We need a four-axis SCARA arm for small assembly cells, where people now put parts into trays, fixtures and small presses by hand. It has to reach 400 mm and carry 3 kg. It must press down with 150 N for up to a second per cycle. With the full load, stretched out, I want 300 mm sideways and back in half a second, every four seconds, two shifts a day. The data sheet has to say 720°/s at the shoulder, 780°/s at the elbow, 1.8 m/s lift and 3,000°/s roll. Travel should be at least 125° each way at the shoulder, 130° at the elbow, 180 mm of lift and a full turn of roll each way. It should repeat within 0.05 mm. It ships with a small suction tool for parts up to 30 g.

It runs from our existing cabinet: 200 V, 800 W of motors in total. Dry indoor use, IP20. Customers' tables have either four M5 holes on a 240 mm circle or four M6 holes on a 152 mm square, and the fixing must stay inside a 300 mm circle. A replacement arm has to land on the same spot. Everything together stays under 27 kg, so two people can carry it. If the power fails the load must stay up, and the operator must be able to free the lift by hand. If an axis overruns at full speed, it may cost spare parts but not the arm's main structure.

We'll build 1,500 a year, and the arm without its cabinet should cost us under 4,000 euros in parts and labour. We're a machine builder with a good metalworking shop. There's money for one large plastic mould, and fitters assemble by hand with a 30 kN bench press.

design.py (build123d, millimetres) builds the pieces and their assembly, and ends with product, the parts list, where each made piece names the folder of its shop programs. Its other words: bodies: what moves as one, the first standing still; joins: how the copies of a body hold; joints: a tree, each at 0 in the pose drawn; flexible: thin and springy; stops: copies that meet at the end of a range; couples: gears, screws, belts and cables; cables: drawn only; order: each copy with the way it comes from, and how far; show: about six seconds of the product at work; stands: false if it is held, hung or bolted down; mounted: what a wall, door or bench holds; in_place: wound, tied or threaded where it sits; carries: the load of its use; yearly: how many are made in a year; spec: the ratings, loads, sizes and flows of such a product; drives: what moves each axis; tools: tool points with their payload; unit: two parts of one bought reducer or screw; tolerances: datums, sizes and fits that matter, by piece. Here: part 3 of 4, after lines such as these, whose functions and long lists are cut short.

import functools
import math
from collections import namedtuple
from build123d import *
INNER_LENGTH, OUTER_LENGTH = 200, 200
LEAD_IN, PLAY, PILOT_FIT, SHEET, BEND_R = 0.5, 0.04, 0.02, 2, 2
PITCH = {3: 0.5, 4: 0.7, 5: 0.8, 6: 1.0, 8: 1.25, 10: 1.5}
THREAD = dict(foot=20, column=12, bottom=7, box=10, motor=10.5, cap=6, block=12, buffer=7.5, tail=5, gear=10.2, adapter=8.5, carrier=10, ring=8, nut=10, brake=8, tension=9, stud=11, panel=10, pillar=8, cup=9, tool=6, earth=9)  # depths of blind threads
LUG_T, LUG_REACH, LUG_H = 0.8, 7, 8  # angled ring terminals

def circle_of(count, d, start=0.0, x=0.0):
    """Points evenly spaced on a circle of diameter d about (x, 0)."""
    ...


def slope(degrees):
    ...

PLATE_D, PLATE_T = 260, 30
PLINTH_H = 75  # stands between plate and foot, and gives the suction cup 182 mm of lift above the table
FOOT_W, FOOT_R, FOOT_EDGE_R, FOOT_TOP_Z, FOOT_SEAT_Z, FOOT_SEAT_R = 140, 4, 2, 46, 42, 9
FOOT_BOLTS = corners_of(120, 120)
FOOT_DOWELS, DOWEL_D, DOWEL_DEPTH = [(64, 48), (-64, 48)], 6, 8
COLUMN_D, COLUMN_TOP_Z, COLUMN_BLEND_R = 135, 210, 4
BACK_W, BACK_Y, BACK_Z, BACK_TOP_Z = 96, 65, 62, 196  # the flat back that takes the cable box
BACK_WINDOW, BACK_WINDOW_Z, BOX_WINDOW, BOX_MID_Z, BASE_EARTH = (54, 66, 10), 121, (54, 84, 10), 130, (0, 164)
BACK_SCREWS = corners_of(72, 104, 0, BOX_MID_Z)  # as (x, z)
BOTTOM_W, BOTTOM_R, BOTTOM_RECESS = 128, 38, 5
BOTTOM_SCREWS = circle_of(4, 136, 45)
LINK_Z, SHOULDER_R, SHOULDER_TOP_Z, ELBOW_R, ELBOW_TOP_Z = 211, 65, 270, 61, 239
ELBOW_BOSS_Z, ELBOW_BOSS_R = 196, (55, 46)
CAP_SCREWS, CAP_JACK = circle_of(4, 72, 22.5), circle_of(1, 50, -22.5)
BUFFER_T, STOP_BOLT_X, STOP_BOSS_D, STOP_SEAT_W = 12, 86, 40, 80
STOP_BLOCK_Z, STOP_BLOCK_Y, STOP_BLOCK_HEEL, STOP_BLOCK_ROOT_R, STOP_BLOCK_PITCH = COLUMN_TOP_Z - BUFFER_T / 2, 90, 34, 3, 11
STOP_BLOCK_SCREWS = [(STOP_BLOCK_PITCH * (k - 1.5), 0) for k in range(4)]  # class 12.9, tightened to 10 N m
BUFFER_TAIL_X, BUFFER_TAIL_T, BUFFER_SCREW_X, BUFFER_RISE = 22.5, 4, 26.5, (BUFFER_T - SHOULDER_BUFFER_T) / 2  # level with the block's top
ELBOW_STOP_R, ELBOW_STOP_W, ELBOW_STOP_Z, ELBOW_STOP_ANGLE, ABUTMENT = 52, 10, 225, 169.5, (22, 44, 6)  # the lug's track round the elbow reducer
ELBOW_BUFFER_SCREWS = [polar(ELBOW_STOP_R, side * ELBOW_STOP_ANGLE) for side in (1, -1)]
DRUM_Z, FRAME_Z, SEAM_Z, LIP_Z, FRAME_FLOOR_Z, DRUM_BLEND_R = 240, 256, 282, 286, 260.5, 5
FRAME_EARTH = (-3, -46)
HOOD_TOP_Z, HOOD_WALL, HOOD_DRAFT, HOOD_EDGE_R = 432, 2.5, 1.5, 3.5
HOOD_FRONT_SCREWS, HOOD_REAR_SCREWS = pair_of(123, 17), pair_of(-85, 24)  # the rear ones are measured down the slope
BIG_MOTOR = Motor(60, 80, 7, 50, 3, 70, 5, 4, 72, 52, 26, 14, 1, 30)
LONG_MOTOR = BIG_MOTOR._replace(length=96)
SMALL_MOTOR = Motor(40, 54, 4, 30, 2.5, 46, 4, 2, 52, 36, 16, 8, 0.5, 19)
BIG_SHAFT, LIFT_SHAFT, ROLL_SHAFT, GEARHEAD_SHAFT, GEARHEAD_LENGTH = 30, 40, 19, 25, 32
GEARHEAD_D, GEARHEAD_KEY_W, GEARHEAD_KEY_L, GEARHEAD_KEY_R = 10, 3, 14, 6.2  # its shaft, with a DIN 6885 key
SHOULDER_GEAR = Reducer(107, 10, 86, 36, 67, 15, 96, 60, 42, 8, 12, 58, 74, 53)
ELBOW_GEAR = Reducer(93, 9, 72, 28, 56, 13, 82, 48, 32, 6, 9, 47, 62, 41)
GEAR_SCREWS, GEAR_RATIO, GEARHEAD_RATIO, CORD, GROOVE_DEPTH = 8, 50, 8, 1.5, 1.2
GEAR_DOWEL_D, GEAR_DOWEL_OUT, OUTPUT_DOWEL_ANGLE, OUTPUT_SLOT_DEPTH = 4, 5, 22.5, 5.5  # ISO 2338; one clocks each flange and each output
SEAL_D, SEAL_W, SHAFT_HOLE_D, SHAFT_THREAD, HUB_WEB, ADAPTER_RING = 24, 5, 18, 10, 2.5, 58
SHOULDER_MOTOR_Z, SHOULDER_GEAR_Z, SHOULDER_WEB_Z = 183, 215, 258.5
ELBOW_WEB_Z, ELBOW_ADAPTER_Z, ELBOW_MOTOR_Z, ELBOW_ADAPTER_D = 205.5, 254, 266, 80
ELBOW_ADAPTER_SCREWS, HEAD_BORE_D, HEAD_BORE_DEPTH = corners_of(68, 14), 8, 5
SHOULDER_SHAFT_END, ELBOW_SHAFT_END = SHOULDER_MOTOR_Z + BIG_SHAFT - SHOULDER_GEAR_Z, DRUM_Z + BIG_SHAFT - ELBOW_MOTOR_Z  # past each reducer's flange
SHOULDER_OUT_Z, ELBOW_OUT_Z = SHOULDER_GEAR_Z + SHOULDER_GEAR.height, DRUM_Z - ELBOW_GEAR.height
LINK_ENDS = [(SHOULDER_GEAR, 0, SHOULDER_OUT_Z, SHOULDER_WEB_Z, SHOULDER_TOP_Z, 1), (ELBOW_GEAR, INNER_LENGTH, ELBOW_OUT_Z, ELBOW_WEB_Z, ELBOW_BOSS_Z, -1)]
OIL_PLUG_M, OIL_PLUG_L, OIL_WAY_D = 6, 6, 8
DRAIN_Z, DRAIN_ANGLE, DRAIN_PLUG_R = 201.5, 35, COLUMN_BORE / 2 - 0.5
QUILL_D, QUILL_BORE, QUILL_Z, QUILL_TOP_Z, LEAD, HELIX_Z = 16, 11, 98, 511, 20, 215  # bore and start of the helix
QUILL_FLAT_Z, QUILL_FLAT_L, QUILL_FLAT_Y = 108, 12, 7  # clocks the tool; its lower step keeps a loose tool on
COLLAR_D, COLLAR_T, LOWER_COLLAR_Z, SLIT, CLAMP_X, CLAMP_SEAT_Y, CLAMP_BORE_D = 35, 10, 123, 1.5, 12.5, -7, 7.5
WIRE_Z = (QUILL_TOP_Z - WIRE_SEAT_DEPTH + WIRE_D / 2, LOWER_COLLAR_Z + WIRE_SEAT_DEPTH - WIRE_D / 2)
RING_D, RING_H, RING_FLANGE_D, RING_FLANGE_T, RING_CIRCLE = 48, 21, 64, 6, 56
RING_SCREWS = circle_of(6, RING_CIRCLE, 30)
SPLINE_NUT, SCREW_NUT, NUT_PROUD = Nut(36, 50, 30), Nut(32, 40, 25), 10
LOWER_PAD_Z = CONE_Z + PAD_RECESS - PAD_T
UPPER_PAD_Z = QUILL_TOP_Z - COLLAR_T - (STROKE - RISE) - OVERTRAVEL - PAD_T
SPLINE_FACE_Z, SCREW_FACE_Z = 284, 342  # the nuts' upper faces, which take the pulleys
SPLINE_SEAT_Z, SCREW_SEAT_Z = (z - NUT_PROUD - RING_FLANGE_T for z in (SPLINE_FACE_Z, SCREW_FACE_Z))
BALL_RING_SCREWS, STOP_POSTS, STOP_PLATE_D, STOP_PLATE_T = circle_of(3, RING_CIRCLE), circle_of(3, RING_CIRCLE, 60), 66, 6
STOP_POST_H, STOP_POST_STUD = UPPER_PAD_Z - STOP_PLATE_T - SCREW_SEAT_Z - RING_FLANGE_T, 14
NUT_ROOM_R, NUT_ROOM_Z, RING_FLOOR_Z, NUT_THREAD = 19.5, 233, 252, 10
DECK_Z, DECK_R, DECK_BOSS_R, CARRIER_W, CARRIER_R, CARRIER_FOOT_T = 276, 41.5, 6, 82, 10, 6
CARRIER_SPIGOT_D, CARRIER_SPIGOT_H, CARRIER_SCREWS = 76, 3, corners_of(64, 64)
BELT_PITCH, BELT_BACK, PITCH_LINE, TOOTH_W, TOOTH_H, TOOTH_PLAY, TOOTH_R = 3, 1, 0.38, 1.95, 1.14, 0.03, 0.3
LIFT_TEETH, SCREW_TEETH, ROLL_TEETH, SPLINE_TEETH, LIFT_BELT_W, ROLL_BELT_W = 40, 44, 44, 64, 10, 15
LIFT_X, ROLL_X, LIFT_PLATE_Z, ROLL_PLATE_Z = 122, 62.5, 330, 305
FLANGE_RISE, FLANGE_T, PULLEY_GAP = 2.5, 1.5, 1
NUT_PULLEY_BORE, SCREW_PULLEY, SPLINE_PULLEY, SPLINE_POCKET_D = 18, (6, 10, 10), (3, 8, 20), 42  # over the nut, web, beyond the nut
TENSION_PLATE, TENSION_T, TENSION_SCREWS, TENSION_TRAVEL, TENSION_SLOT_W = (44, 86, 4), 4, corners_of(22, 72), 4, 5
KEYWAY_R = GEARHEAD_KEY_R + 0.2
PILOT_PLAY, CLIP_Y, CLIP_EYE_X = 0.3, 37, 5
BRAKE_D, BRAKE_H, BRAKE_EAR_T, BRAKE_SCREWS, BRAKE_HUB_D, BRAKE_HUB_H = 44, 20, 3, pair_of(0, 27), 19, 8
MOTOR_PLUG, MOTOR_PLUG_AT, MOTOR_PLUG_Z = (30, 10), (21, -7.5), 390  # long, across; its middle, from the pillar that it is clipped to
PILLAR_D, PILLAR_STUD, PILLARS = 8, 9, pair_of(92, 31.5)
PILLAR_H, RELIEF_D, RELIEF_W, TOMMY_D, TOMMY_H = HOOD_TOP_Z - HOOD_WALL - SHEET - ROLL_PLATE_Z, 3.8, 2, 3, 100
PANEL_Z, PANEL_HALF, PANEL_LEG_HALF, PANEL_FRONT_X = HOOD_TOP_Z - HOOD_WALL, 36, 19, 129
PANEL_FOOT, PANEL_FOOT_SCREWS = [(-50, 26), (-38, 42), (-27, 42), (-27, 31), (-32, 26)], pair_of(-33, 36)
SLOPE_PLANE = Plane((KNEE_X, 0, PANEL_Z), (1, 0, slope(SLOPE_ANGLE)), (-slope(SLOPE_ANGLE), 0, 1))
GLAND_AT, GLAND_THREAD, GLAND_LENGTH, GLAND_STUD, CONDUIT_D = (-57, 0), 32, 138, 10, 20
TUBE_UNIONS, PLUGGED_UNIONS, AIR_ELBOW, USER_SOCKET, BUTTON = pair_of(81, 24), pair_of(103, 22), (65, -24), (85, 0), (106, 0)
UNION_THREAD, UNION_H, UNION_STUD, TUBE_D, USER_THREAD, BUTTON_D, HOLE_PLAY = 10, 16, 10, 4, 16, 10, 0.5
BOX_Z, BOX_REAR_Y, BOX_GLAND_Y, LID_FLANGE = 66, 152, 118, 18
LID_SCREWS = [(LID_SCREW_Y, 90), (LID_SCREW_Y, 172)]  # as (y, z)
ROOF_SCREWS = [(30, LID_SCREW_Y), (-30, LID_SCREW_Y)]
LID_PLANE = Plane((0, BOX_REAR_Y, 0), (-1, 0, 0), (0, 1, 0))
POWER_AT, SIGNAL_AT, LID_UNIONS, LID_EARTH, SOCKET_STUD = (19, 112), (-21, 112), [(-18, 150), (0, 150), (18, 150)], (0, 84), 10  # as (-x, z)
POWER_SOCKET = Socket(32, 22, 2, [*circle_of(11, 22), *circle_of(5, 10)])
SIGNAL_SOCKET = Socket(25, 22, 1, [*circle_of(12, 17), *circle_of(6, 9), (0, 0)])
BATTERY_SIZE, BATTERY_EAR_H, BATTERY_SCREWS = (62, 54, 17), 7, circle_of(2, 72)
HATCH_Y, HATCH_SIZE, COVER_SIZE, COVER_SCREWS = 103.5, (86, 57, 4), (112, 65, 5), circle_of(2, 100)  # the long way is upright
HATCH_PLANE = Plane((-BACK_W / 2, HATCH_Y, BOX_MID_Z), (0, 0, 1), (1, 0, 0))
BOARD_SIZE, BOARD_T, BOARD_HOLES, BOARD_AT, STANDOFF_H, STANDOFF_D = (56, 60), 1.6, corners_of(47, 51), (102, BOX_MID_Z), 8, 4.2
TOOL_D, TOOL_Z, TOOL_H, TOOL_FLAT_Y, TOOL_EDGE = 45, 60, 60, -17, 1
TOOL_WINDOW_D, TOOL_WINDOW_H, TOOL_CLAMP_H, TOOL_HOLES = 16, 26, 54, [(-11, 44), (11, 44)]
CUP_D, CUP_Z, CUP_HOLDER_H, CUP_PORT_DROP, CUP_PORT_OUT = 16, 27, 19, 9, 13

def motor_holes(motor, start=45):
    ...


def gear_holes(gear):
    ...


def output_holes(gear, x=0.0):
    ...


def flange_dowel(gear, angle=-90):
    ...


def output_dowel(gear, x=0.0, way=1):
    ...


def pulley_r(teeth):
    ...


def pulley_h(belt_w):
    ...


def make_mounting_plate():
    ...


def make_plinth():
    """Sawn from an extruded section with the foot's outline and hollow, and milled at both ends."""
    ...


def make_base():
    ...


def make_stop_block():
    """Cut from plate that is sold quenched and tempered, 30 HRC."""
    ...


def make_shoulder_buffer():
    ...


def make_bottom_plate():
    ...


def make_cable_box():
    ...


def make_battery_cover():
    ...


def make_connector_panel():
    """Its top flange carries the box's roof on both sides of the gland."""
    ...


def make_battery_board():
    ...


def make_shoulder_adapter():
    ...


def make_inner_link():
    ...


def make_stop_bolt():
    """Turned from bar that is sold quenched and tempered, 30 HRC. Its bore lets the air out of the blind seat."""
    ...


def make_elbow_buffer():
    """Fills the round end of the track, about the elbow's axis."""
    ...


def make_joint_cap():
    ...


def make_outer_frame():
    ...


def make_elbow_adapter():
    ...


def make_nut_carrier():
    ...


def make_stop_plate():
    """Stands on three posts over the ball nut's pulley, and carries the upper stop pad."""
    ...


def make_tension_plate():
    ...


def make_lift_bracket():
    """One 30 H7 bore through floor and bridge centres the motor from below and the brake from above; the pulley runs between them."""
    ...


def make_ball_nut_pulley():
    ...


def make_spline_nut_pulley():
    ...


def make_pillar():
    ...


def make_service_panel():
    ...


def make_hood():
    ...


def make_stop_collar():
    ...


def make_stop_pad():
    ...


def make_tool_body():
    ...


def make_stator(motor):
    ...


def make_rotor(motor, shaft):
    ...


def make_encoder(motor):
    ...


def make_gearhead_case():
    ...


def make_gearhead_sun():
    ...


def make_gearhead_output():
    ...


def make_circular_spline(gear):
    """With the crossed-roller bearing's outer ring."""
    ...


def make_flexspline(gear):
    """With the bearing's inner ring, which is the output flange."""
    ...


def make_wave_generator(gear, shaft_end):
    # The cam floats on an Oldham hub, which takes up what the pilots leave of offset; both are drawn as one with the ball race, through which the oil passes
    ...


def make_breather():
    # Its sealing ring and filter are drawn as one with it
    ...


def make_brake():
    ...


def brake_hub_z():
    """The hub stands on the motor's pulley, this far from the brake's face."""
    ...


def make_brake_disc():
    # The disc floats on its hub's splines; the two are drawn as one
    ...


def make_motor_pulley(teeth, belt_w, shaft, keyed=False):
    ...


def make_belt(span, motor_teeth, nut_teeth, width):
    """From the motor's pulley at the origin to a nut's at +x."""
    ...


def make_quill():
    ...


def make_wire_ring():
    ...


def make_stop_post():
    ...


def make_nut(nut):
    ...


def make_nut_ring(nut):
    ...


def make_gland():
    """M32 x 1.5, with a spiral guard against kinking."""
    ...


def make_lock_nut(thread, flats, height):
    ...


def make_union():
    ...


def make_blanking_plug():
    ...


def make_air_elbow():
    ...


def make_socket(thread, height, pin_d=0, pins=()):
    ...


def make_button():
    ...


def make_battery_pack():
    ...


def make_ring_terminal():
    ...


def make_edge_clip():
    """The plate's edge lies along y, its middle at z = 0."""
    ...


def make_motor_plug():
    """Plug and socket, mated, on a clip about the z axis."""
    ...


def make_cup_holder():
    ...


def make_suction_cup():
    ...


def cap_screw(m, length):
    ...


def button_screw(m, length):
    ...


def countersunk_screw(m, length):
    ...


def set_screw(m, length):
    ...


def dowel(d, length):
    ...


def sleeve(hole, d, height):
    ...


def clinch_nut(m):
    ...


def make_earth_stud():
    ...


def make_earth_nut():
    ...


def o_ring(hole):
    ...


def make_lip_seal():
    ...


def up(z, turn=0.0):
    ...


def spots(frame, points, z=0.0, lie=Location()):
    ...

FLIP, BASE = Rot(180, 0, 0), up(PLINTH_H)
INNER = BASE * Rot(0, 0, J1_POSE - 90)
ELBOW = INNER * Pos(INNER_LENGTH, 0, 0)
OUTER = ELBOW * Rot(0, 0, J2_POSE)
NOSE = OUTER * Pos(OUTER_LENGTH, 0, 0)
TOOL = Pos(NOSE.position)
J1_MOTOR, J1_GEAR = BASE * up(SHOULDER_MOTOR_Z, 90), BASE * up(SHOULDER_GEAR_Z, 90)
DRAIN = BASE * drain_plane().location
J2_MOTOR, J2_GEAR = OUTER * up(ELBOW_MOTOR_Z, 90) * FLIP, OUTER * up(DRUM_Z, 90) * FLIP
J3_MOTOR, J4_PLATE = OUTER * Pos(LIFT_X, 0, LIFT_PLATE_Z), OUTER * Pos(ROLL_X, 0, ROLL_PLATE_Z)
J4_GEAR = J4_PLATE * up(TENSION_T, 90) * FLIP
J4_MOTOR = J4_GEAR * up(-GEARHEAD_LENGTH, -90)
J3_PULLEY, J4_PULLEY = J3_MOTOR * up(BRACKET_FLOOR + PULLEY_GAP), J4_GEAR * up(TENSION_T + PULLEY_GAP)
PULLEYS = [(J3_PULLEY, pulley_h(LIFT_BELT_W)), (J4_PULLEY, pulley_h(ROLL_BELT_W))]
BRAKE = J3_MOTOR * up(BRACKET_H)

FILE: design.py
SPLINE, SCREW = NOSE * up(SPLINE_FACE_Z) * FLIP, NOSE * up(SCREW_FACE_Z) * FLIP
STOP_BLOCK, STOP_BLOCK_REAR = BASE * up(STOP_BLOCK_Z), BASE * Pos(0, STOP_BLOCK_Y, STOP_BLOCK_Z) * Rot(-90, 0, 0)
GEAR_DOWELS = [*(p for gear, x, z, _, _, way in LINK_ENDS for p in spots(INNER, output_dowel(gear, x, way), z)), *spots(OUTER, flange_dowel(ELBOW_GEAR), DRUM_Z)]
CAPS = [INNER * up(SHOULDER_TOP_Z), ELBOW * up(ELBOW_BOSS_Z) * FLIP]
COLLARS = [TOOL * up(QUILL_TOP_Z, 55) * Rot(0, 180, 0), TOOL * up(LOWER_COLLAR_Z, -15)]
CLAMP = Pos(CLAMP_X, CLAMP_SEAT_Y, 0) * Rot(90, 0, 0)
PANEL, SLOPE = OUTER * up(PANEL_Z), OUTER * SLOPE_PLANE.location
LID = BASE * LID_PLANE.location
BOARD = BASE * Plane((BACK_W / 2, *BOARD_AT), (0, -1, 0), (-1, 0, 0)).location
GLANDS = [BASE * Pos(0, BOX_GLAND_Y, BACK_TOP_Z), SLOPE * Pos(*GLAND_AT)]
HATCH, STUD = BASE * HATCH_PLANE.location, LID * Pos(*LID_EARTH) * FLIP
LID_SEATS = [BASE * Pos(side * BACK_W / 2, y, z) * Rot(0, side * 90, 0) for side in (1, -1) for y, z in LID_SCREWS]
ROOF_SEATS = spots(BASE, ROOF_SCREWS, BACK_TOP_Z)
HOOD_SEATS = [*spots(PANEL, HOOD_FRONT_SCREWS), *spots(SLOPE, HOOD_REAR_SCREWS)]
LUGS = [STUD * up(SHEET), STUD * up(SHEET + LUG_T, -90), LID * Pos(*BASE_EARTH) * up(BACK_Y - BOX_REAR_Y, -90), OUTER * Pos(*FRAME_EARTH, FRAME_FLOOR_Z),
        STUD * up(SHEET + 2 * LUG_T, 180)]
CLIPS = [J3_MOTOR * up(TENSION_T / 2) * side * Pos(TENSION_PLATE[0] / 2, CLIP_Y) for side in (Location(), FLIP)]
UNIONS = [*spots(LID, LID_UNIONS), *spots(PANEL, [*TUBE_UNIONS, *PLUGGED_UNIONS])]

if __name__ == "__main__":
    small_stator, small_encoder, lip_seal = make_stator(SMALL_MOTOR), make_encoder(SMALL_MOTOR), make_lip_seal()
    joint_cap, pillar, shoulder_buffer, elbow_buffer = make_joint_cap(), make_pillar(), make_shoulder_buffer(), make_elbow_buffer()
    collar, stop_pad, gland, union, blanking_plug = make_stop_collar(), make_stop_pad(), make_gland(), make_union(), make_blanking_plug()
    gland_nut, union_nut, stop_post = make_lock_nut(GLAND_THREAD, 39, 6), make_lock_nut(UNION_THREAD, 12, 5), make_stop_post()
    ring_terminal, edge_clip, motor_plug, wire_ring = make_ring_terminal(), make_edge_clip(), make_motor_plug(), make_wire_ring()
    assembly = Compound(children=[
        up(0) * make_mounting_plate(),  # Mounting plate-1
        up(PLATE_T) * make_plinth(),  # Plinth-1
        BASE * make_base(),  # Base-1
        *[p * dowel(DOWEL_D, 16) for z in (PLATE_T, PLATE_T - PLINTH_H) for p in spots(BASE, FOOT_DOWELS, z - DOWEL_DEPTH)],  # Foot dowel
        *[p * cap_screw(8, 25 + PLINTH_H) for p in spots(BASE, FOOT_BOLTS, FOOT_SEAT_Z)],  # Foot bolt
        BASE * up(PLATE_T + BOTTOM_RECESS - SHEET) * make_bottom_plate(),  # Bottom plate-1
        *[p * button_screw(4, 8) for p in spots(BASE, BOTTOM_SCREWS, PLATE_T + BOTTOM_RECESS - SHEET, FLIP)],  # Bottom screw
        STOP_BLOCK * make_stop_block(),  # Stop block-1
        *[p * cap_screw(6, 35) for p in spots(STOP_BLOCK_REAR, STOP_BLOCK_SCREWS)],  # Stop block screw
        *[STOP_BLOCK * up(BUFFER_RISE) * Rot(0, turn, 0) * shoulder_buffer for turn in (0, 180)],  # Shoulder buffer
        *[p * button_screw(3, 8) for p in spots(up(BUFFER_RISE) * STOP_BLOCK_REAR, circle_of(2, 2 * BUFFER_SCREW_X), BUFFER_TAIL_T)],  # Shoulder buffer screw
        BASE * make_cable_box(),  # Cable box-1
        *[p * cap_screw(4, 10) for p in spots(LID, BACK_SCREWS, BACK_Y + SHEET - BOX_REAR_Y)],  # Box screw
        BASE * make_connector_panel(),  # Connector panel-1
        *[p * button_screw(4, 8) for p in (*LID_SEATS, *spots(HATCH, COVER_SCREWS, -SHEET, FLIP))],  # Cover screw
        *[p * clinch_nut(4) for p in (*(s * up(-2 * SHEET) * FLIP for s in LID_SEATS), *spots(HATCH, COVER_SCREWS, SHEET))],  # Cover nut
        *[p * button_screw(4, 8) for p in ROOF_SEATS],  # Roof screw
        *[p * up(-2 * SHEET) * FLIP * clinch_nut(4) for p in ROOF_SEATS],  # Roof nut
        LID * Pos(*POWER_AT) * make_socket(*POWER_SOCKET),  # Power socket-1
        LID * Pos(*POWER_AT) * make_lock_nut(POWER_SOCKET.thread, 36, 5),  # Power socket nut-1
        LID * Pos(*SIGNAL_AT) * make_socket(*SIGNAL_SOCKET),  # Signal socket-1
        LID * Pos(*SIGNAL_AT) * make_lock_nut(SIGNAL_SOCKET.thread, 30, 5),  # Socket nut-1
        STUD * make_earth_stud(),  # Earth stud-1
        STUD * up(SHEET + 3 * LUG_T) * make_earth_nut(),  # Earth nut-1
        *[p * ring_terminal for p in LUGS],  # Ring terminal
        *[p * up(LUG_T) * button_screw(4, 8) for p in LUGS[2:4]],  # Earth screw
        HATCH * up(-SHEET) * make_battery_cover(),  # Battery cover-1
        HATCH * make_battery_pack(),  # Battery pack-1
        *[p * button_screw(3, 8) for p in spots(HATCH, BATTERY_SCREWS, -SHEET, FLIP)],  # Battery screw
        *[p * sleeve(3, STANDOFF_D, STANDOFF_H) for p in spots(BOARD, BOARD_HOLES)],  # Standoff
        BOARD * up(STANDOFF_H) * make_battery_board(),  # Battery board-1
        *[p * button_screw(3, 8) for p in spots(BOARD, BOARD_HOLES, STANDOFF_H + BOARD_T)],  # Board screw
        *[p * gland for p in GLANDS],  # Spiral gland
        *[p * gland_nut for p in GLANDS],  # Gland nut
        J1_MOTOR * make_stator(LONG_MOTOR),  # Shoulder motor stator-1
        J1_MOTOR * make_rotor(LONG_MOTOR, BIG_SHAFT),  # Shoulder motor rotor-1
        J1_MOTOR * make_encoder(LONG_MOTOR),  # Shoulder motor encoder-1
        J2_MOTOR * make_stator(BIG_MOTOR),  # Arm motor stator-1
        J2_MOTOR * make_rotor(BIG_MOTOR, BIG_SHAFT),  # Arm motor rotor-1
        J2_MOTOR * make_encoder(BIG_MOTOR),  # Arm motor encoder-1
        *[p * cap_screw(5, 16) for m in (J1_MOTOR, J2_MOTOR) for p in spots(m, motor_holes(BIG_MOTOR), -BIG_MOTOR.flange_t, FLIP)],  # Arm motor screw
        *[p * up(BIG_MOTOR.pilot_h + 0.5) * lip_seal for p in (J1_MOTOR, J2_MOTOR)],  # Lip seal
        *[p * up(BIG_SHAFT + HUB_WEB) * button_screw(5, 10) for p in (J1_MOTOR, J2_MOTOR)],  # Shaft screw
        J1_MOTOR * make_shoulder_adapter(),  # Shoulder adapter-1
        DRAIN * up(DRAIN_PLUG_R) * set_screw(OIL_PLUG_M, OIL_PLUG_L),  # Drain plug-1
        *[p * dowel(GEAR_DOWEL_D, 16) for p in spots(BASE, flange_dowel(SHOULDER_GEAR), COLUMN_TOP_Z - GEAR_DOWEL_OUT)],  # Adapter dowel
        J1_GEAR * make_circular_spline(SHOULDER_GEAR),  # Shoulder circular spline-1
        INNER * up(SHOULDER_GEAR_Z) * make_flexspline(SHOULDER_GEAR),  # Shoulder flexspline-1
        J1_GEAR * make_wave_generator(SHOULDER_GEAR, SHOULDER_SHAFT_END),  # Shoulder wave generator-1
        J1_GEAR * up(GROOVE_DEPTH / 2) * o_ring(SHOULDER_GEAR.ring_in),  # Shoulder flange O-ring-1
        BASE * up(SHOULDER_OUT_Z - GROOVE_DEPTH / 2) * o_ring(SHOULDER_GEAR.ring_out),  # Shoulder output O-ring-1
        *[p * cap_screw(5, 25) for p in spots(J1_GEAR, gear_holes(SHOULDER_GEAR), SHOULDER_GEAR.flange_t)],  # Shoulder flange screw
        INNER * make_inner_link(),  # Inner link-1
        *[p * cap_screw(8, 16) for p in spots(INNER, output_holes(SHOULDER_GEAR), SHOULDER_WEB_Z)],  # Shoulder output screw
        INNER * up(SHOULDER_WEB_Z) * make_breather(),  # Breather-1
        INNER * Pos(STOP_BOLT_X, 0, LINK_Z) * make_stop_bolt(),  # Stop bolt-1
        *[p * up(-GEAR_DOWEL_OUT) * dowel(GEAR_DOWEL_D, 10) for p in GEAR_DOWELS],  # Reducer dowel
        *[ELBOW * up(ELBOW_STOP_Z + BUFFER_T / 2) * side * elbow_buffer for side in (Location(), FLIP)],  # Elbow buffer
        *[p * button_screw(3, 18) for p in spots(ELBOW, ELBOW_BUFFER_SCREWS, ELBOW_STOP_Z + BUFFER_T)],  # Elbow buffer screw
        *[p * joint_cap for p in CAPS],  # Joint cap
        *[p * countersunk_screw(3, 8) for c in CAPS for p in spots(c, CAP_SCREWS)],  # Cap screw
        J2_GEAR * make_circular_spline(ELBOW_GEAR),  # Elbow circular spline-1
        ELBOW * up(DRUM_Z) * FLIP * make_flexspline(ELBOW_GEAR),  # Elbow flexspline-1
        J2_GEAR * make_wave_generator(ELBOW_GEAR, ELBOW_SHAFT_END),  # Elbow wave generator-1
        J2_GEAR * up(GROOVE_DEPTH / 2) * o_ring(ELBOW_GEAR.ring_in),  # Elbow flange O-ring-1
        ELBOW * up(ELBOW_OUT_Z + GROOVE_DEPTH / 2) * o_ring(ELBOW_GEAR.ring_out),  # Elbow output O-ring-1
        *[p * cap_screw(5, 18) for p in spots(J2_GEAR, gear_holes(ELBOW_GEAR), ELBOW_GEAR.flange_t)],  # Elbow flange screw
        *[p * cap_screw(6, 14) for p in spots(ELBOW, output_holes(ELBOW_GEAR), ELBOW_WEB_Z, FLIP)],  # Elbow output screw
        OUTER * make_outer_frame(),  # Outer frame-1
        OUTER * up(ELBOW_MOTOR_Z) * FLIP * make_elbow_adapter(),  # Elbow adapter-1
        OUTER * up(ELBOW_ADAPTER_Z + GROOVE_DEPTH / 2) * o_ring(ADAPTER_RING),  # Adapter O-ring-1
        *[p * cap_screw(4, 14) for p in spots(OUTER, ELBOW_ADAPTER_SCREWS, ELBOW_MOTOR_Z - HEAD_BORE_DEPTH)],  # Adapter screw
        SPLINE * make_nut_ring(SPLINE_NUT),  # Spline nut ring-1
        SPLINE * make_nut(SPLINE_NUT),  # Spline nut-1
        SPLINE * make_spline_nut_pulley(),  # Spline nut pulley-1
        *[p * cap_screw(4, 16) for p in spots(SPLINE, circle_of(6, SPLINE_NUT.circle), -SPLINE_PULLEY[1], FLIP)],  # Roll pulley screw
        SCREW * up(0, 30) * make_nut_ring(SCREW_NUT),  # Ball nut ring-1
        SCREW * make_nut(SCREW_NUT),  # Ball nut-1
        SCREW * make_ball_nut_pulley(),  # Ball nut pulley-1
        *[p * cap_screw(4, 16) for p in spots(SCREW, circle_of(6, SCREW_NUT.circle), -SCREW_PULLEY[1], FLIP)],  # Lift pulley screw
        *[p * cap_screw(4, 12) for p in spots(SPLINE, RING_SCREWS, NUT_PROUD, FLIP)],  # Ring screw
        *[p * cap_screw(4, 14) for p in spots(NOSE, BALL_RING_SCREWS, SCREW_SEAT_Z + RING_FLANGE_T)],  # Ball ring screw
        *[p * stop_post for p in spots(NOSE, STOP_POSTS, SCREW_SEAT_Z + RING_FLANGE_T)],  # Stop post
        NOSE * up(UPPER_PAD_Z - STOP_PLATE_T) * make_stop_plate(),  # Stop plate-1
        *[p * button_screw(4, 14) for p in spots(NOSE, STOP_POSTS, UPPER_PAD_Z)],  # Stop plate screw
        NOSE * make_nut_carrier(),  # Nut carrier-1
        *[p * button_screw(4, 14) for p in spots(NOSE, CARRIER_SCREWS, DECK_Z + CARRIER_FOOT_T)],  # Carrier screw
        J3_MOTOR * make_lift_bracket(),  # Lift bracket-1
        J4_PLATE * make_tension_plate(),  # Tension plate-1
        *[p * sleeve(4.3, 9, 0.8) for t in (J3_MOTOR, J4_PLATE) for p in spots(t, TENSION_SCREWS, TENSION_T)],  # Tension washer
        *[p * cap_screw(4, 12) for t in (J3_MOTOR, J4_PLATE) for p in spots(t, TENSION_SCREWS, TENSION_T + 0.8)],  # Tension screw
        *[p * edge_clip for p in CLIPS],  # Cable clip
        J3_MOTOR * small_stator,  # Lift motor stator-1
        J3_MOTOR * make_rotor(SMALL_MOTOR, LIFT_SHAFT),  # Lift motor rotor-1
        J3_MOTOR * small_encoder,  # Lift motor encoder-1
        J4_MOTOR * small_stator,  # Roll motor stator-1
        J4_MOTOR * make_rotor(SMALL_MOTOR, ROLL_SHAFT),  # Roll motor rotor-1
        J4_MOTOR * small_encoder,  # Roll motor encoder-1
        J4_GEAR * make_gearhead_case(),  # Gearhead case-1
        J4_MOTOR * up(GEARHEAD_LENGTH) * make_gearhead_sun(),  # Gearhead sun-1
        J4_GEAR * make_gearhead_output(),  # Gearhead output-1
        *[p * cap_screw(4, 10) for p in spots(J3_MOTOR, motor_holes(SMALL_MOTOR), -SMALL_MOTOR.flange_t, FLIP)],  # Lift motor screw
        *[p * cap_screw(4, 8) for m in (J4_GEAR, J4_MOTOR) for p in spots(m, motor_holes(SMALL_MOTOR), -SMALL_MOTOR.flange_t, FLIP)],  # Wrist motor screw
        J3_PULLEY * make_motor_pulley(LIFT_TEETH, LIFT_BELT_W, SMALL_MOTOR.shaft),  # Lift motor pulley-1
        J4_PULLEY * make_motor_pulley(ROLL_TEETH, ROLL_BELT_W, GEARHEAD_D, keyed=True),  # Roll motor pulley-1
        *[p * Pos(r + 10, 0, h / 2) * Rot(0, 90, 0) * set_screw(4, 10) for (p, h), r in zip(PULLEYS, (SMALL_MOTOR.shaft / 2 - SMALL_MOTOR.flat, GEARHEAD_KEY_R))],  # Pulley set screw
        J3_PULLEY * up(pulley_h(LIFT_BELT_W) / 2) * make_belt(OUTER_LENGTH - LIFT_X, LIFT_TEETH, SCREW_TEETH, LIFT_BELT_W),  # Lift belt-1
        J4_PLATE * up(-PULLEY_GAP - pulley_h(ROLL_BELT_W) / 2) * make_belt(OUTER_LENGTH - ROLL_X, ROLL_TEETH, SPLINE_TEETH, ROLL_BELT_W),  # Roll belt-1
        BRAKE * make_brake(),  # Brake-1
        BRAKE * make_brake_disc(),  # Brake disc-1
        *[p * cap_screw(3, 10) for p in spots(BRAKE, BRAKE_SCREWS, BRAKE_EAR_T)],  # Brake screw
        BRAKE * Pos(SMALL_MOTOR.shaft / 2 - SMALL_MOTOR.flat + 6, 0, brake_hub_z() + BRAKE_HUB_H / 2) * Rot(0, 90, 0) * set_screw(4, 6),  # Brake set screw-1
        TOOL * up(QUILL_Z) * make_quill(),  # Quill-1
        *[NOSE * up(z) * stop_pad for z in (UPPER_PAD_Z, LOWER_PAD_Z)],  # Stop pad
        *[TOOL * up(z, 90) * wire_ring for z in WIRE_Z],  # Collar ring
        *[p * collar for p in COLLARS],  # Stop collar
        *[p * up(COLLAR_T / 2) * CLAMP * cap_screw(4, 16) for p in COLLARS],  # Collar screw
        TOOL * up(TOOL_Z) * make_tool_body(),  # Tool body-1
        TOOL * up(TOOL_Z + TOOL_CLAMP_H) * CLAMP * cap_screw(4, 16),  # Tool screw-1
        TOOL * Pos(0, QUILL_FLAT_Y + 12, QUILL_FLAT_Z) * Rot(-90, 0, 0) * set_screw(5, 12),  # Tool set screw-1
        TOOL * up(TOOL_Z) * make_cup_holder(),  # Cup holder-1
        TOOL * up(CUP_Z) * make_suction_cup(),  # Suction cup-1
        *[p * pillar for p in spots(OUTER, PILLARS, ROLL_PLATE_Z)],  # Pillar
        *[OUTER * up(MOTOR_PLUG_Z) * side * Pos(*PILLARS[0]) * motor_plug for side in (Location(), FLIP)],  # Motor plug
        OUTER * make_service_panel(),  # Service panel-1
        *[p * cap_screw(4, 10) for p in spots(OUTER, PANEL_FOOT_SCREWS, LIP_Z + SHEET)],  # Panel foot screw
        *[p * button_screw(3, 8) for p in spots(PANEL, PILLARS)],  # Pillar screw
        *[p * union for p in UNIONS],  # Air union
        PANEL * Pos(*AIR_ELBOW) * Rot(0, 0, 200) * make_air_elbow(),  # Air elbow-1
        *[p * union_nut for p in (*UNIONS, *spots(PANEL, [AIR_ELBOW, BUTTON]))],  # Union nut
        *[p * blanking_plug for p in spots(PANEL, PLUGGED_UNIONS, UNION_H)],  # Blanking plug
        PANEL * Pos(*USER_SOCKET) * make_socket(USER_THREAD, 13),  # User socket-1
        PANEL * Pos(*USER_SOCKET) * make_lock_nut(USER_THREAD, 19, 5),  # User socket nut-1
        PANEL * Pos(*BUTTON) * make_button(),  # Brake release button-1
        OUTER * make_hood(),  # Hood-1
        *[p * up(HOOD_WALL) * button_screw(3, 8) for p in HOOD_SEATS],  # Hood screw
        *[p * up(-SHEET) * FLIP * clinch_nut(3) for p in HOOD_SEATS],  # Hood nut
    ])


# ---------------------------------------------------------------- harness

def point(frame, *local):
    return (frame * Pos(*local)).position


def lug_end(k, h):
    """A place over the barrel of a ring terminal in the cable box, as the base counts it."""
    return point(LUGS[k], LUG_REACH, 0, h) - BASE.position


def cable(d, finish, body, frame, corners):
    """A lead along straight runs, with bends of 3.3 diameters' radius at their corners."""
    points = [point(frame, *c) for c in corners]
    ways = [(b - a).normalized() for a, b in zip(points, points[1:])]
    through = [(points[0], ways[0])]
    for corner, before, after in zip(points[1:], ways, ways[1:]):
        reach = 3.3 * d * slope(before.get_angle(after) / 2)
        through += [(corner - before * reach, before), (corner + after * reach, after)]
    return {"d": d, "finish": finish, "through": [[body, list(p), list(w)] for p, w in (*through, (points[-1], ways[-1]))]}


def branch(d, finish, across, run, *corners):
    """A lead under the hood, from its place in the end of the conduit."""
    start, first = (SLOPE_PLANE.from_local_coords((GLAND_AT[0] + across[0], across[1], -GLAND_STUD - k)) for k in (0, run))
    return cable(d, finish, "outer link", OUTER, [start, first, *corners])


def riser(d, finish, across, *corners, straight=20):
    """A lead in the cable box, up to its place in the end of the conduit."""
    return cable(d, finish, "base", BASE, [*corners, *((across[0], BOX_GLAND_Y + across[1], BOX_MOUTH_Z - k) for k in (straight, 0))])


def flying_lead(finish, side, *tail):
    """From a plug beside the brake through a clip, and down outside both belts to the lift motor."""
    level_run = [(PLUG_OUT_X, PLUG_Y), (PLUG_OUT_X + 6, PLUG_Y), (EYE_X, CLIP_Y)]
    return cable(LEAD_D, finish, "outer link", OUTER, [*((x, side * y, MOTOR_PLUG_Z) for x, y in level_run), *tail])


def via(body, frame, spot, way):
    return [body, list(point(frame, *spot)), list((point(frame, *way) - frame.position).normalized())]


def tool_tube(side, crown_x, crown_z, *tail):
    """From a union on the hood over the top, down the quill and out of the tool's window."""
    (x, y), lane = TUBE_UNIONS[side < 0], 2.2 * side
    out = cable(TUBE_D, AIR, "quill", TOOL, [(lane, 0, QUILL_TOP_Z), (lane, 0, TOOL_Z + TOOL_WINDOW_H), *tail])
    out["through"][:0] = [via("outer link", PANEL, (x, y, UNION_H), UP), via("outer link", OUTER, (x - 6, y, QUILL_TOP_Z), UP), via("outer link", OUTER, (crown_x, y / 2, crown_z), (1, -0.2 * side, 0))]
    return out


UP, DOWN, REARWARD, FORWARD, RIGHT, LEFT = (0, 0, 1), (0, 0, -1), (0, 1, 0), (0, -1, 0), (1, 0, 0), (-1, 0, 0)
POWER, SIGNAL, EARTH, AIR = "orange plastic", "grey plastic", "green plastic", "#2f5fc0 plastic"
BOARD_X, BOX_MOUTH_Z, LID_Y, UNDER_PANEL_Z = BACK_W / 2 - STANDOFF_H - BOARD_T, BACK_TOP_Z - GLAND_STUD, BOX_REAR_Y - SOCKET_STUD, PANEL_Z - UNION_STUD
PACK_END_Z, EYE_X = BOX_MID_Z - BATTERY_SIZE[0] / 2, LIFT_X + TENSION_PLATE[0] / 2 + CLIP_EYE_X
PLUG_Y, (PLUG_IN_X, PLUG_OUT_X) = PILLARS[0][1] + MOTOR_PLUG_AT[1], (PILLARS[0][0] + MOTOR_PLUG_AT[0] + side * MOTOR_PLUG[0] / 2 for side in (-1, 1))
LEAD_D, BRAKE_LEAD_D, EARTH_D = 3, 2, 2.5  # twisted ETFE cores; with the air tubes they fill 43% of the conduit's 17 mm bore
# Between the guards' tips the conduit is 560 long, enough for bends of R60 over the whole range of J1 and J2 even before the guards flex
CONDUIT = {"d": CONDUIT_D, "finish": "black rubber", "through": [
    via("base", GLANDS[0], (0, 0, -GLAND_STUD), UP), via("base", GLANDS[0], (0, 0, GLAND_LENGTH), UP),
    via("base", BASE, (38, 194, 485), (-0.15, 0.15, 1)), via("base", BASE, (19, 179, 543), (-0.4, -0.6, 0.7)),
    via("inner link", BASE, (-5, 113, 569), (-0.05, -1, 0.05)), via("outer link", BASE, (-78, -22, 575), (-0.9, -0.3, -0.25)),
    via("outer link", GLANDS[1], (0, 0, GLAND_LENGTH), DOWN), via("outer link", GLANDS[1], (0, 0, -GLAND_STUD), DOWN)]}
BASE_LEADS = [cable(d, finish, "base", BASE, corners) for d, finish, corners in (
    (4, POWER, [(-19, LID_Y, 104), (-19, 115, 104), (-7, 70, 96), (-7, 38, 96)]),  # power socket to shoulder motor
    (5, SIGNAL, [(23, LID_Y, 112), (23, 130, 112), (18, 102, 132), (BOARD_X, 102, 132)]),  # signal socket to board
    (LEAD_D, SIGNAL, [(BOARD_X, 102, 120), (12, 102, 120), (7, 62, 99), (7, 34, 99), (7, 34, 80)]),  # board to shoulder encoder
    (1.5, "red plastic", [(BOARD_X, 115, 107), (26, 115, 107), (22, 115, 96), (-20, 115, 96), (-28, 115, 91), (-40, 115, 91), (-40, 115, PACK_END_Z)]),  # board to battery plus
    (1.5, "black plastic", [(BOARD_X, 113, 107), (26, 113, 107), (22, 112, 96), (-20, 112, 96), (-28, 112, 91), (-40, 112, 91), (-40, 112, PACK_END_Z)]),  # board to battery minus
    (EARTH_D, EARTH, [(-27, LID_Y, 105), (-27, 130, 105), lug_end(0, 22), lug_end(0, LUG_H)]),  # power socket to earth stud
    (EARTH_D, EARTH, [lug_end(k, h) for k, h in ((1, LUG_H), (1, 56), (2, 24), (2, LUG_H))]))]  # earth stud to base
BOX_LEADS = [
    *(riser(LEAD_D, POWER, place, (x, LID_Y, z), (x, BOX_GLAND_Y + place[1], z)) for place, x, z in (((-6, 0.5), -22, 122), ((-5.5, -3), -22, 117), ((-2.5, 0), -17, 122))),  # three motors
    riser(BRAKE_LEAD_D, POWER, (-2.5, -3.5), (-17, LID_Y, 117), (-17, 114.5, 117)),  # brake output
    riser(BRAKE_LEAD_D, POWER, (-2.5, -6), (-17, LID_Y, 113), (-17, 112, 113)),  # release supply
    riser(EARTH_D, EARTH, (0.5, 2), lug_end(4, LUG_H), lug_end(4, 28)),  # earth stud to the outer frame
    *(riser(LEAD_D, SIGNAL, place, (BOARD_X, y, 145), (10, y, 145)) for place, y in (((6, 0), 106), ((5.5, -3.5), 102), ((2.5, -5.5), 98))),  # three encoders, from the board
    riser(LEAD_D, SIGNAL, (2.5, -1), (14, LID_Y, 112), (14, 122, 112)),  # user lines
    *(riser(TUBE_D, AIR, (x / 4.5, 4 if x else 6), (x, LID_Y, z), (x, 124, z), straight=8) for x, z in LID_UNIONS)]

HOOD_LEADS = [
    branch(LEAD_D, POWER, (-6, 1.5), 18, (7, 34, 372), (7, 34, 335)),  # elbow motor
    branch(LEAD_D, SIGNAL, (-4, 5), 14, (-7, 34, 376), (-7, 34, 357)),  # elbow encoder
    *(branch(LEAD_D, finish, (-2, 2 * side), 20, *((x, side * PLUG_Y, z) for x, z in ((30, 378), (70, MOTOR_PLUG_Z), (PLUG_IN_X, MOTOR_PLUG_Z))))
      for finish, side in ((POWER, 1), (SIGNAL, -1))),  # to the plugs of the lift motor and its encoder
    flying_lead(POWER, 1, (EYE_X, CLIP_Y, 267), (146.5, 7, 267), (146.5, 7, 281)),
    flying_lead(SIGNAL, -1, (EYE_X, -CLIP_Y, 270), (146.5, -12, 270)),
    branch(BRAKE_LEAD_D, POWER, (-4, -5), 20, (30, -23.5, 373), (98, -23.5, 376), (107, -16, 376)),  # brake
    branch(LEAD_D, POWER, (2, 1.5), 14, (22, 7, 384), (34.5, 7, 384)),  # roll motor
    branch(LEAD_D, SIGNAL, (6, -1.5), 14, (27, -7, 401), (34.5, -7, 401)),  # roll encoder
    branch(LEAD_D, SIGNAL, (6, 2), 17, (36, 0, 416), (77, 0, 421)),  # user socket
    branch(EARTH_D, EARTH, (-6, -2), 20, (0, -36, 374), *((FRAME_EARTH[0] + LUG_REACH, FRAME_EARTH[1], z) for z in (SEAM_Z + 20, FRAME_FLOOR_Z + LUG_H))),  # earth to the frame
    branch(TUBE_D, AIR, (0, 6), 16, (36, 24, 400), (*TUBE_UNIONS[0], 400), (*TUBE_UNIONS[0], UNDER_PANEL_Z)),
    branch(TUBE_D, AIR, (-0.5, -6), 16, (36, -24, 395), (*TUBE_UNIONS[1], 395), (*TUBE_UNIONS[1], UNDER_PANEL_Z)),
    branch(TUBE_D, AIR, (3, -3.5), 15, (36, -24, 402), (*AIR_ELBOW, 402), (*AIR_ELBOW, UNDER_PANEL_Z)),
    branch(BRAKE_LEAD_D, POWER, (4, 5), 10, (36, 12, 413), (84, 12, 413), (92, 4, 401), (BUTTON[0] - 2, 0, 401), (BUTTON[0] - 2, 0, PANEL_Z - 19)),  # release supply to the button
    cable(BRAKE_LEAD_D, POWER, "outer link", OUTER, [(BUTTON[0] + 2, 0, z) for z in (PANEL_Z - 19, (BRAKE.position - OUTER.position).Z + BRAKE_H)])]  # release button to brake
CUP_PORT_Z = TOOL_Z - CUP_PORT_DROP
# The first tube carries the vacuum; the second is a spare, shut off at its valve.
TOOL_TUBES = [tool_tube(1, 126, 574, (2, -29, 86), (0, -29, CUP_PORT_Z), (0, -CUP_PORT_OUT, CUP_PORT_Z)), tool_tube(-1, 131, 578, (-3, -27, 86), (-4, -27, 62), (-10, -27, 47))]


# ---------------------------------------------------------------- the product

def made(name, material, finish, **more):
    return {name: {"folder": name.lower().replace(" ", "_"), "material": material, "finish": finish, **more}}


def bought(name, material, finish, grams, *threads):
    return {"bought": name, "material": material, "finish": finish, "grams": grams, **({"threads": list(threads)} if threads else {})}


def thread(male, d, pitch, z0, z1, at=(0, 0)):
    return {"male": male, "d": d, "pitch": pitch, "from": [*at, z0], "to": [*at, z1]}


def holes(m, points, z0, z1):
    return [thread(False, m, PITCH[m], z0, z1, at) for at in points]


def cross_thread(x0, x1, z):
    """M4, along x, for a set screw."""
    return {"male": False, "d": 4, "pitch": PITCH[4], "from": [x0, 0, z], "to": [x1, 0, z]}


def each(piece, last, first=1):
    return [f"{piece}-{k}" for k in range(first, last + 1)]


def put(copies, way=None, travel=40, frame=BASE):
    step = {"put": [copies] if isinstance(copies, str) else copies}
    return {**step, "from": list(point(frame, *way) - frame.position), "travel": travel} if way else step


def hinge(name, on, moves, frame, **more):
    return {"name": name, "type": "hinge", "on": on, "moves": moves, "at": list(frame.position), "axis": UP, **more}


YELLOW, BLACK, STEEL, CAST, WROUGHT = "#f2cf16", "#141414", "alloy steel 42CrMo4", "aluminium A356", "aluminium 6061-T6"  # the castings are heat treated to T6
ARM_MOTOR = "AC servo motor 200 V 200 W, 60 mm flange, 0.64 N m, 6500 rpm, with absolute encoder"
BASE_MOTOR = "AC servo motor 200 V 400 W, 60 mm flange, 1.27 N m, 6500 rpm, with absolute encoder"
LIFT_MOTOR = "AC servo motor 200 V 100 W, 40 mm flange, 0.32 N m, 6000 rpm, long shaft, with absolute encoder and 200 mm flying leads"
ROLL_MOTOR = "AC servo motor 200 V 100 W, 40 mm flange, 0.32 N m, 6000 rpm, with absolute encoder"
# The shoulder's unit runs in oil, held in the adapter's well, and so bears 7500 rpm; the elbow's bears 6500 in grease.
SHOULDER_UNIT, ELBOW_UNIT = (f"strain wave reducer size {size}, 50:1, {peak} N m peak, with Oldham hub and crossed-roller bearing" for size, peak in ((25, 127), (20, 56)))
GEARHEAD = "precision planetary gearbox 8:1, 40 mm flange, backlash under 3 arcmin, repeats within 20 arcsec, sealed, drag at the input 20 to 30 N mm"
BRAKE_UNIT = "spring-applied holding brake 24 V 5 W, 0.32 N m, 30 mm spigot, with varistor"
QUILL_UNIT = "ball screw spline 16 x 20, hollow, with two rotary nuts"
SHOULDER_MOTOR, ELBOW_MOTOR = ([f"{motor} motor {part}-1" for part in ("stator", "rotor", "encoder")] for motor in ("Shoulder", "Arm"))

product = {
    "name": "Four-axis SCARA arm, 400 mm, 3 kg",
    "yearly": 1500,
    "pieces": {
        **made("Mounting plate", WROUGHT, "aluminium"),
        **made("Plinth", WROUGHT, "aluminium"),
        **made("Base", CAST, f"{BLACK} paint"),
        **made("Bottom plate", "steel DC01", "zinc steel"),
        **made("Stop block", STEEL, "zinc steel"),
        **made("Shoulder buffer", "aluminium 1050-H14", "aluminium"),
        **made("Elbow buffer", "acetal (POM)", "black plastic"),
        **made("Cable box", "steel DC01", f"{BLACK} paint"),
        **made("Connector panel", "steel DC01", f"{BLACK} paint"),
        **made("Battery cover", "steel DC01", f"{BLACK} paint"),
        **made("Battery board", "FR4", "green plastic"),
        **made("Shoulder adapter", WROUGHT, "aluminium"),
        **made("Inner link", CAST, f"{YELLOW} paint"),
        **made("Stop bolt", STEEL, "blackened steel"),
        **made("Joint cap", "aluminium 5052-H32", f"{YELLOW} paint"),
        **made("Outer frame", CAST, f"{YELLOW} paint", threads=holes(5, PILLARS, ROLL_PLATE_Z, ROLL_PLATE_Z - THREAD["stud"])),
        **made("Elbow adapter", WROUGHT, "aluminium"),
        **made("Nut carrier", CAST, "aluminium"),
        **made("Stop plate", "structural steel S355", "zinc steel"),
        **made("Tension plate", "mild steel S235", "zinc steel"),
        **made("Lift bracket", WROUGHT, "aluminium"),
        **made("Ball nut pulley", WROUGHT, "aluminium"),
        **made("Spline nut pulley", WROUGHT, "aluminium"),
        **made("Pillar", "free-cutting steel 11SMnPb30", "zinc steel", threads=[thread(True, 5, PITCH[5], -RELIEF_W, -PILLAR_STUD)]),
        **made("Service panel", "steel DC01", f"{BLACK} paint"),
        **made("Hood", "PC-ABS V0", f"{YELLOW} plastic"),
        **made("Stop collar", "stainless steel 303", "stainless steel"),
        **made("Stop pad", "rubber NBR", "black rubber"),
        **made("Tool body", WROUGHT, "aluminium"),
        "Shoulder motor stator": bought(BASE_MOTOR, STEEL, "black paint", 950),
        "Shoulder motor rotor": bought(BASE_MOTOR, STEEL, "steel", 420, thread(False, 5, PITCH[5], BIG_SHAFT, BIG_SHAFT - SHAFT_THREAD)),
        "Shoulder motor encoder": bought(BASE_MOTOR, "PBT-GF30", "red plastic", 70),
        "Arm motor stator": bought(ARM_MOTOR, STEEL, "black paint", 680),
        "Arm motor rotor": bought(ARM_MOTOR, STEEL, "steel", 300, thread(False, 5, PITCH[5], BIG_SHAFT, BIG_SHAFT - SHAFT_THREAD)),
        "Arm motor encoder": bought(ARM_MOTOR, "PBT-GF30", "red plastic", 70),
        "Lift motor stator": bought(LIFT_MOTOR, STEEL, "black paint", 330),
        "Lift motor rotor": bought(LIFT_MOTOR, STEEL, "steel", 100),
        "Lift motor encoder": bought(LIFT_MOTOR, "PBT-GF30", "red plastic", 40),
        "Roll motor stator": bought(ROLL_MOTOR, STEEL, "black paint", 330),
        "Roll motor rotor": bought(ROLL_MOTOR, STEEL, "steel", 90),
        "Roll motor encoder": bought(ROLL_MOTOR, "PBT-GF30", "red plastic", 40),
        **{name: piece for joint, unit, gear, grams in (("Shoulder", SHOULDER_UNIT, SHOULDER_GEAR, (950, 400, 150)), ("Elbow", ELBOW_UNIT, ELBOW_GEAR, (610, 270, 100))) for name, piece in (
            (f"{joint} circular spline", bought(unit, STEEL, "blackened steel", grams[0])),
            (f"{joint} flexspline", bought(unit, STEEL, "steel", grams[1], *holes(gear.out_m, output_holes(gear), gear.height, gear.height - gear.out_thread))),
            (f"{joint} wave generator", bought(unit, STEEL, "steel", grams[2])),
            (f"{joint} flange O-ring", {"bought": f"ORING {gear.ring_in}x{CORD}"}),
            (f"{joint} output O-ring", {"bought": f"ORING {gear.ring_out}x{CORD}"}))},
        "Adapter O-ring": {"bought": f"ORING {ADAPTER_RING}x{CORD}"},
        "Lip seal": bought("radial shaft seal 14 x 24 x 5, NBR", "rubber NBR", "black rubber", 3),
        "Breather": bought("gearbox breather M6, with filter and sealing ring", "brass C360", "brass", 5, thread(True, OIL_PLUG_M, PITCH[OIL_PLUG_M], 0, -OIL_PLUG_L)),
        "Drain plug": bought("hexagon socket oil plug, M6 taper thread to DIN 158, coated with sealant", "free-cutting steel 11SMnPb30", "zinc steel", 1,
                             thread(True, OIL_PLUG_M, PITCH[OIL_PLUG_M], 0, -OIL_PLUG_L)),  # drawn without its taper
        "Gearhead case": bought(GEARHEAD, STEEL, "aluminium", 170, *holes(4, motor_holes(SMALL_MOTOR, 135), -GEARHEAD_LENGTH, 10 - GEARHEAD_LENGTH)),
        "Gearhead sun": bought(GEARHEAD, STEEL, "steel", 20),
        "Gearhead output": bought(GEARHEAD, STEEL, "steel", 50),
        "Brake": bought(BRAKE_UNIT, STEEL, "zinc steel", 180),
        "Brake disc": bought(BRAKE_UNIT, STEEL, "blackened steel", 35, cross_thread(SMALL_MOTOR.shaft / 2, BRAKE_HUB_D / 2, brake_hub_z() + BRAKE_HUB_H / 2)),
        "Lift motor pulley": bought("flanged timing pulley S3M, 40 teeth, for a 10 mm belt, bore 8 H7", WROUGHT, "aluminium", 40,
                                    cross_thread(SMALL_MOTOR.shaft / 2, pulley_r(LIFT_TEETH) - TOOTH_H, pulley_h(LIFT_BELT_W) / 2)),
        "Roll motor pulley": bought("flanged timing pulley S3M, 44 teeth, for a 15 mm belt, bore 10 H7 with keyway", WROUGHT, "aluminium", 65,
                                    cross_thread(KEYWAY_R, pulley_r(ROLL_TEETH) - TOOTH_H, pulley_h(ROLL_BELT_W) / 2)),
        "Stop post": bought(f"hexagon spacer M4 x {STOP_POST_H}, male and female", "free-cutting steel 11SMnPb30", "zinc steel", 10,
                            thread(True, 4, PITCH[4], 0, -STOP_POST_STUD), thread(False, 4, PITCH[4], STOP_POST_H, STOP_POST_H - THREAD["nut"])),
        "Collar ring": {**bought("round wire snap ring DIN 7993 A16", "spring steel", "blackened steel", 0.7), "flexible": True},
        "Quill": bought(QUILL_UNIT, "hardened shaft steel", "steel", 330),
        "Ball nut": bought(QUILL_UNIT, "bearing steel 100Cr6", "steel", 160, *holes(4, circle_of(6, SCREW_NUT.circle), 0, NUT_THREAD)),
        "Ball nut ring": bought(QUILL_UNIT, "bearing steel 100Cr6", "steel", 150),
        "Spline nut": bought(QUILL_UNIT, "bearing steel 100Cr6", "steel", 190, *holes(4, circle_of(6, SPLINE_NUT.circle), 0, NUT_THREAD)),
        "Spline nut ring": bought(QUILL_UNIT, "bearing steel 100Cr6", "steel", 140),
        "Lift belt": bought("toothed belt 282-S3M-10", "rubber CR", "black rubber", 7),
        "Roll belt": bought("toothed belt 438-S3M-15", "rubber CR", "black rubber", 16),
        "Spiral gland": bought("cable gland M32x1.5 with spiral bend guard", "PA6", "black plastic", 65, thread(True, GLAND_THREAD, 1.5, 0, -GLAND_STUD)),
        "Gland nut": bought("gland lock nut M32x1.5", "PA6", "black plastic", 5, thread(False, GLAND_THREAD, 1.5, -SHEET, -SHEET - 6)),
        "Power socket": bought("keyed circular panel socket, M32 shell, 16 poles with leading earth, 250 V 10 A", "zinc", "nickel", 110, thread(True, POWER_SOCKET.thread, 1.5, 0, -SOCKET_STUD)),
        "Power socket nut": bought("socket lock nut M32x1.5", "brass C360", "nickel", 14, thread(False, POWER_SOCKET.thread, 1.5, -SHEET, -SHEET - 5)),
        "Signal socket": bought("keyed circular panel socket, M25 shell, 19 poles, 60 V 3 A", "zinc", "nickel", 70, thread(True, SIGNAL_SOCKET.thread, 1.5, 0, -SOCKET_STUD)),
        "Socket nut": bought("socket lock nut M25x1.5", "brass C360", "nickel", 11, thread(False, SIGNAL_SOCKET.thread, 1.5, -SHEET, -SHEET - 5)),
        "User socket": bought("circular panel socket with cap, 8 poles, 24 V 1 A", "zinc", "light grey plastic", 22, thread(True, USER_THREAD, 1.5, 0, -SOCKET_STUD)),
        "User socket nut": bought("socket lock nut M16x1.5", "brass C360", "nickel", 5, thread(False, USER_THREAD, 1.5, -SHEET, -SHEET - 5)),
        "Air union": bought("push-in bulkhead union for 4 mm tube", "brass C360", "brass", 12, thread(True, UNION_THREAD, 1, 0, -UNION_STUD)),
        "Air elbow": bought("push-in bulkhead elbow for 4 mm tube, plugged", "brass C360", "brass", 16, thread(True, UNION_THREAD, 1, 0, -UNION_STUD)),
        "Union nut": bought("bulkhead lock nut M10x1", "brass C360", "nickel", 2, thread(False, UNION_THREAD, 1, -SHEET, -SHEET - 5)),
        "Blanking plug": bought("blanking plug for 4 mm push-in fittings", "PP", "white plastic", 1),
        "Brake release button": bought("push button 24 V 2 A, momentary, M10x1", "PA6", "black plastic", 5, thread(True, BUTTON_D, 1, 0, -14)),
        "Battery pack": bought("battery pack 6 V, four AA alkaline cells, with lead and plug", "PP", "black plastic", 115, *holes(3, BATTERY_SCREWS, 0, BATTERY_EAR_H)),
        "Ring terminal": bought("toothed ring terminal M4, angled, for 1.5 mm2", "copper", "tin", 1),
        "Cable clip": bought("edge clip for a 4 mm plate and a 3 mm cable", "PA6", "black plastic", 1),
        "Motor plug": bought("keyed in-line plug and socket, 250 V 4 A, in a clip for an 8 mm rod", "PA6 V0", "black plastic", 5),  # keyed unlike for power and encoder
        "Cup holder": bought("suction cup holder, M6 stud, side port for 4 mm tube", "brass C360", "black paint", 22, thread(True, 6, 1, 0, 7)),
        "Suction cup": bought("bellows suction cup 16 mm, NBR", "rubber NBR", "#22263c plastic", 1),
        **{name: {"bought": size} for name, size in {
            "Foot dowel": "ISO2338 6x16", "Adapter dowel": "ISO2338 4x16", "Reducer dowel": "ISO2338 4x10", "Standoff": "STANDOFF M3x8", "Tension washer": "ISO7089 M4",
            "Shoulder output screw": "ISO4762 M8x16", "Elbow output screw": "ISO4762 M6x14", "Shoulder flange screw": "ISO4762 M5x25",
            "Elbow flange screw": "ISO4762 M5x18", "Arm motor screw": "ISO4762 M5x16", "Adapter screw": "ISO4762 M4x14",
            "Roll pulley screw": "ISO4762 M4x16", "Lift pulley screw": "ISO4762 M4x16", "Ring screw": "ISO4762 M4x12",
            "Carrier screw": "ISO7380 M4x14", "Tension screw": "ISO4762 M4x12", "Wrist motor screw": "ISO4762 M4x8",
            "Box screw": "ISO4762 M4x10", "Panel foot screw": "ISO4762 M4x10", "Brake screw": "ISO4762 M3x10", "Pulley set screw": "ISO4026 M4x10",
            "Bottom screw": "ISO7380 M4x8", "Earth screw": "ISO7380 M4x8", "Cover screw": "ISO7380 M4x8", "Shaft screw": "ISO7380 M5x10",
            "Cover nut": "CLINCH M4", "Hood nut": "CLINCH M3", "Earth stud": "STUD M4x12", "Earth nut": "ISO10511 M4", "Ball ring screw": "ISO4762 M4x14",
            "Stop block screw": "ISO4762 M6x35", "Shoulder buffer screw": "ISO7380 M3x8", "Elbow buffer screw": "ISO7380 M3x18", "Stop plate screw": "ISO7380 M4x14",
            "Roof screw": "ISO7380 M4x8", "Roof nut": "CLINCH M4", "Lift motor screw": "ISO4762 M4x10", "Brake set screw": "ISO4026 M4x6", "Tool set screw": "ISO4026 M5x12",
            "Battery screw": "ISO7380 M3x8", "Board screw": "ISO7380 M3x8", "Pillar screw": "ISO7380 M3x8"}.items()},
        **{name: {"bought": size, "finish": "blackened steel"} for name, size in {
            "Foot bolt": "ISO4762 M8x100", "Cap screw": "ISO10642 M3x8",
            "Collar screw": "ISO4762 M4x16", "Tool screw": "ISO4762 M4x16", "Hood screw": "ISO7380 M3x8"}.items()},
    },
    "bodies": {
        "base": ["Mounting plate-1", "Base-1"],
        "shoulder rotor": ["Shoulder motor rotor-1", "Shoulder wave generator-1", "Shaft screw-1"],
        "inner link": ["Inner link-1", "Shoulder flexspline-1", "Shoulder output O-ring-1", *each("Shoulder output screw", 8), "Stop bolt-1", *each("Joint cap", 2),
                       *each("Cap screw", 8), "Elbow flexspline-1", "Elbow output O-ring-1", *each("Elbow output screw", 8),
                       *each("Reducer dowel", 2), *each("Elbow buffer", 2), *each("Elbow buffer screw", 2), "Breather-1"],
        "outer link": ["Outer frame-1", "Elbow circular spline-1", "Elbow flange O-ring-1", *each("Elbow flange screw", 8), "Reducer dowel-3", "Elbow adapter-1",
                       *each("Adapter screw", 4), "Lip seal-2", "Arm motor stator-1", "Arm motor encoder-1", *each("Arm motor screw", 8, 5),
                       "Spline nut ring-1", "Ball nut ring-1", *each("Ring screw", 6), *each("Ball ring screw", 3), "Nut carrier-1", *each("Carrier screw", 4),
                       *each("Stop post", 3), "Stop plate-1", *each("Stop plate screw", 3), *each("Stop pad", 2), "Lift bracket-1", *each("Lift motor screw", 2),
                       "Tension plate-1", *each("Tension washer", 8), *each("Tension screw", 8), "Lift motor stator-1", "Lift motor encoder-1",
                       "Roll motor stator-1", "Roll motor encoder-1", "Gearhead case-1", *each("Wrist motor screw", 4), "Lift belt-1", "Roll belt-1",
                       *each("Motor plug", 2), "Brake-1", *each("Brake screw", 2), *each("Pillar", 2), "Service panel-1", *each("Panel foot screw", 2),
                       *each("Pillar screw", 2), "Spiral gland-2", "Gland nut-2", *each("Air union", 7, 4), "Air elbow-1", *each("Union nut", 9, 4),
                       *each("Blanking plug", 2), "User socket-1", "User socket nut-1", "Brake release button-1", "Hood-1", *each("Hood screw", 4),
                       *each("Hood nut", 4), "Adapter O-ring-1", "Ring terminal-4", "Earth screw-2", *each("Cable clip", 2)],
        "elbow rotor": ["Arm motor rotor-1", "Elbow wave generator-1", "Shaft screw-2"],
        "spline nut": ["Spline nut-1", "Spline nut pulley-1", *each("Roll pulley screw", 6)],
        "roll pulley": ["Gearhead output-1", "Roll motor pulley-1", "Pulley set screw-2"],
        "roll rotor": ["Roll motor rotor-1", "Gearhead sun-1"],
        "quill": ["Quill-1", *each("Stop collar", 2), *each("Collar screw", 2), *each("Collar ring", 2), "Tool body-1", "Tool screw-1", "Tool set screw-1", "Cup holder-1", "Suction cup-1"],
        "ball nut": ["Ball nut-1", "Ball nut pulley-1", *each("Lift pulley screw", 6)],
        "lift rotor": ["Lift motor rotor-1", "Lift motor pulley-1", "Pulley set screw-1", "Brake disc-1", "Brake set screw-1"],
    },
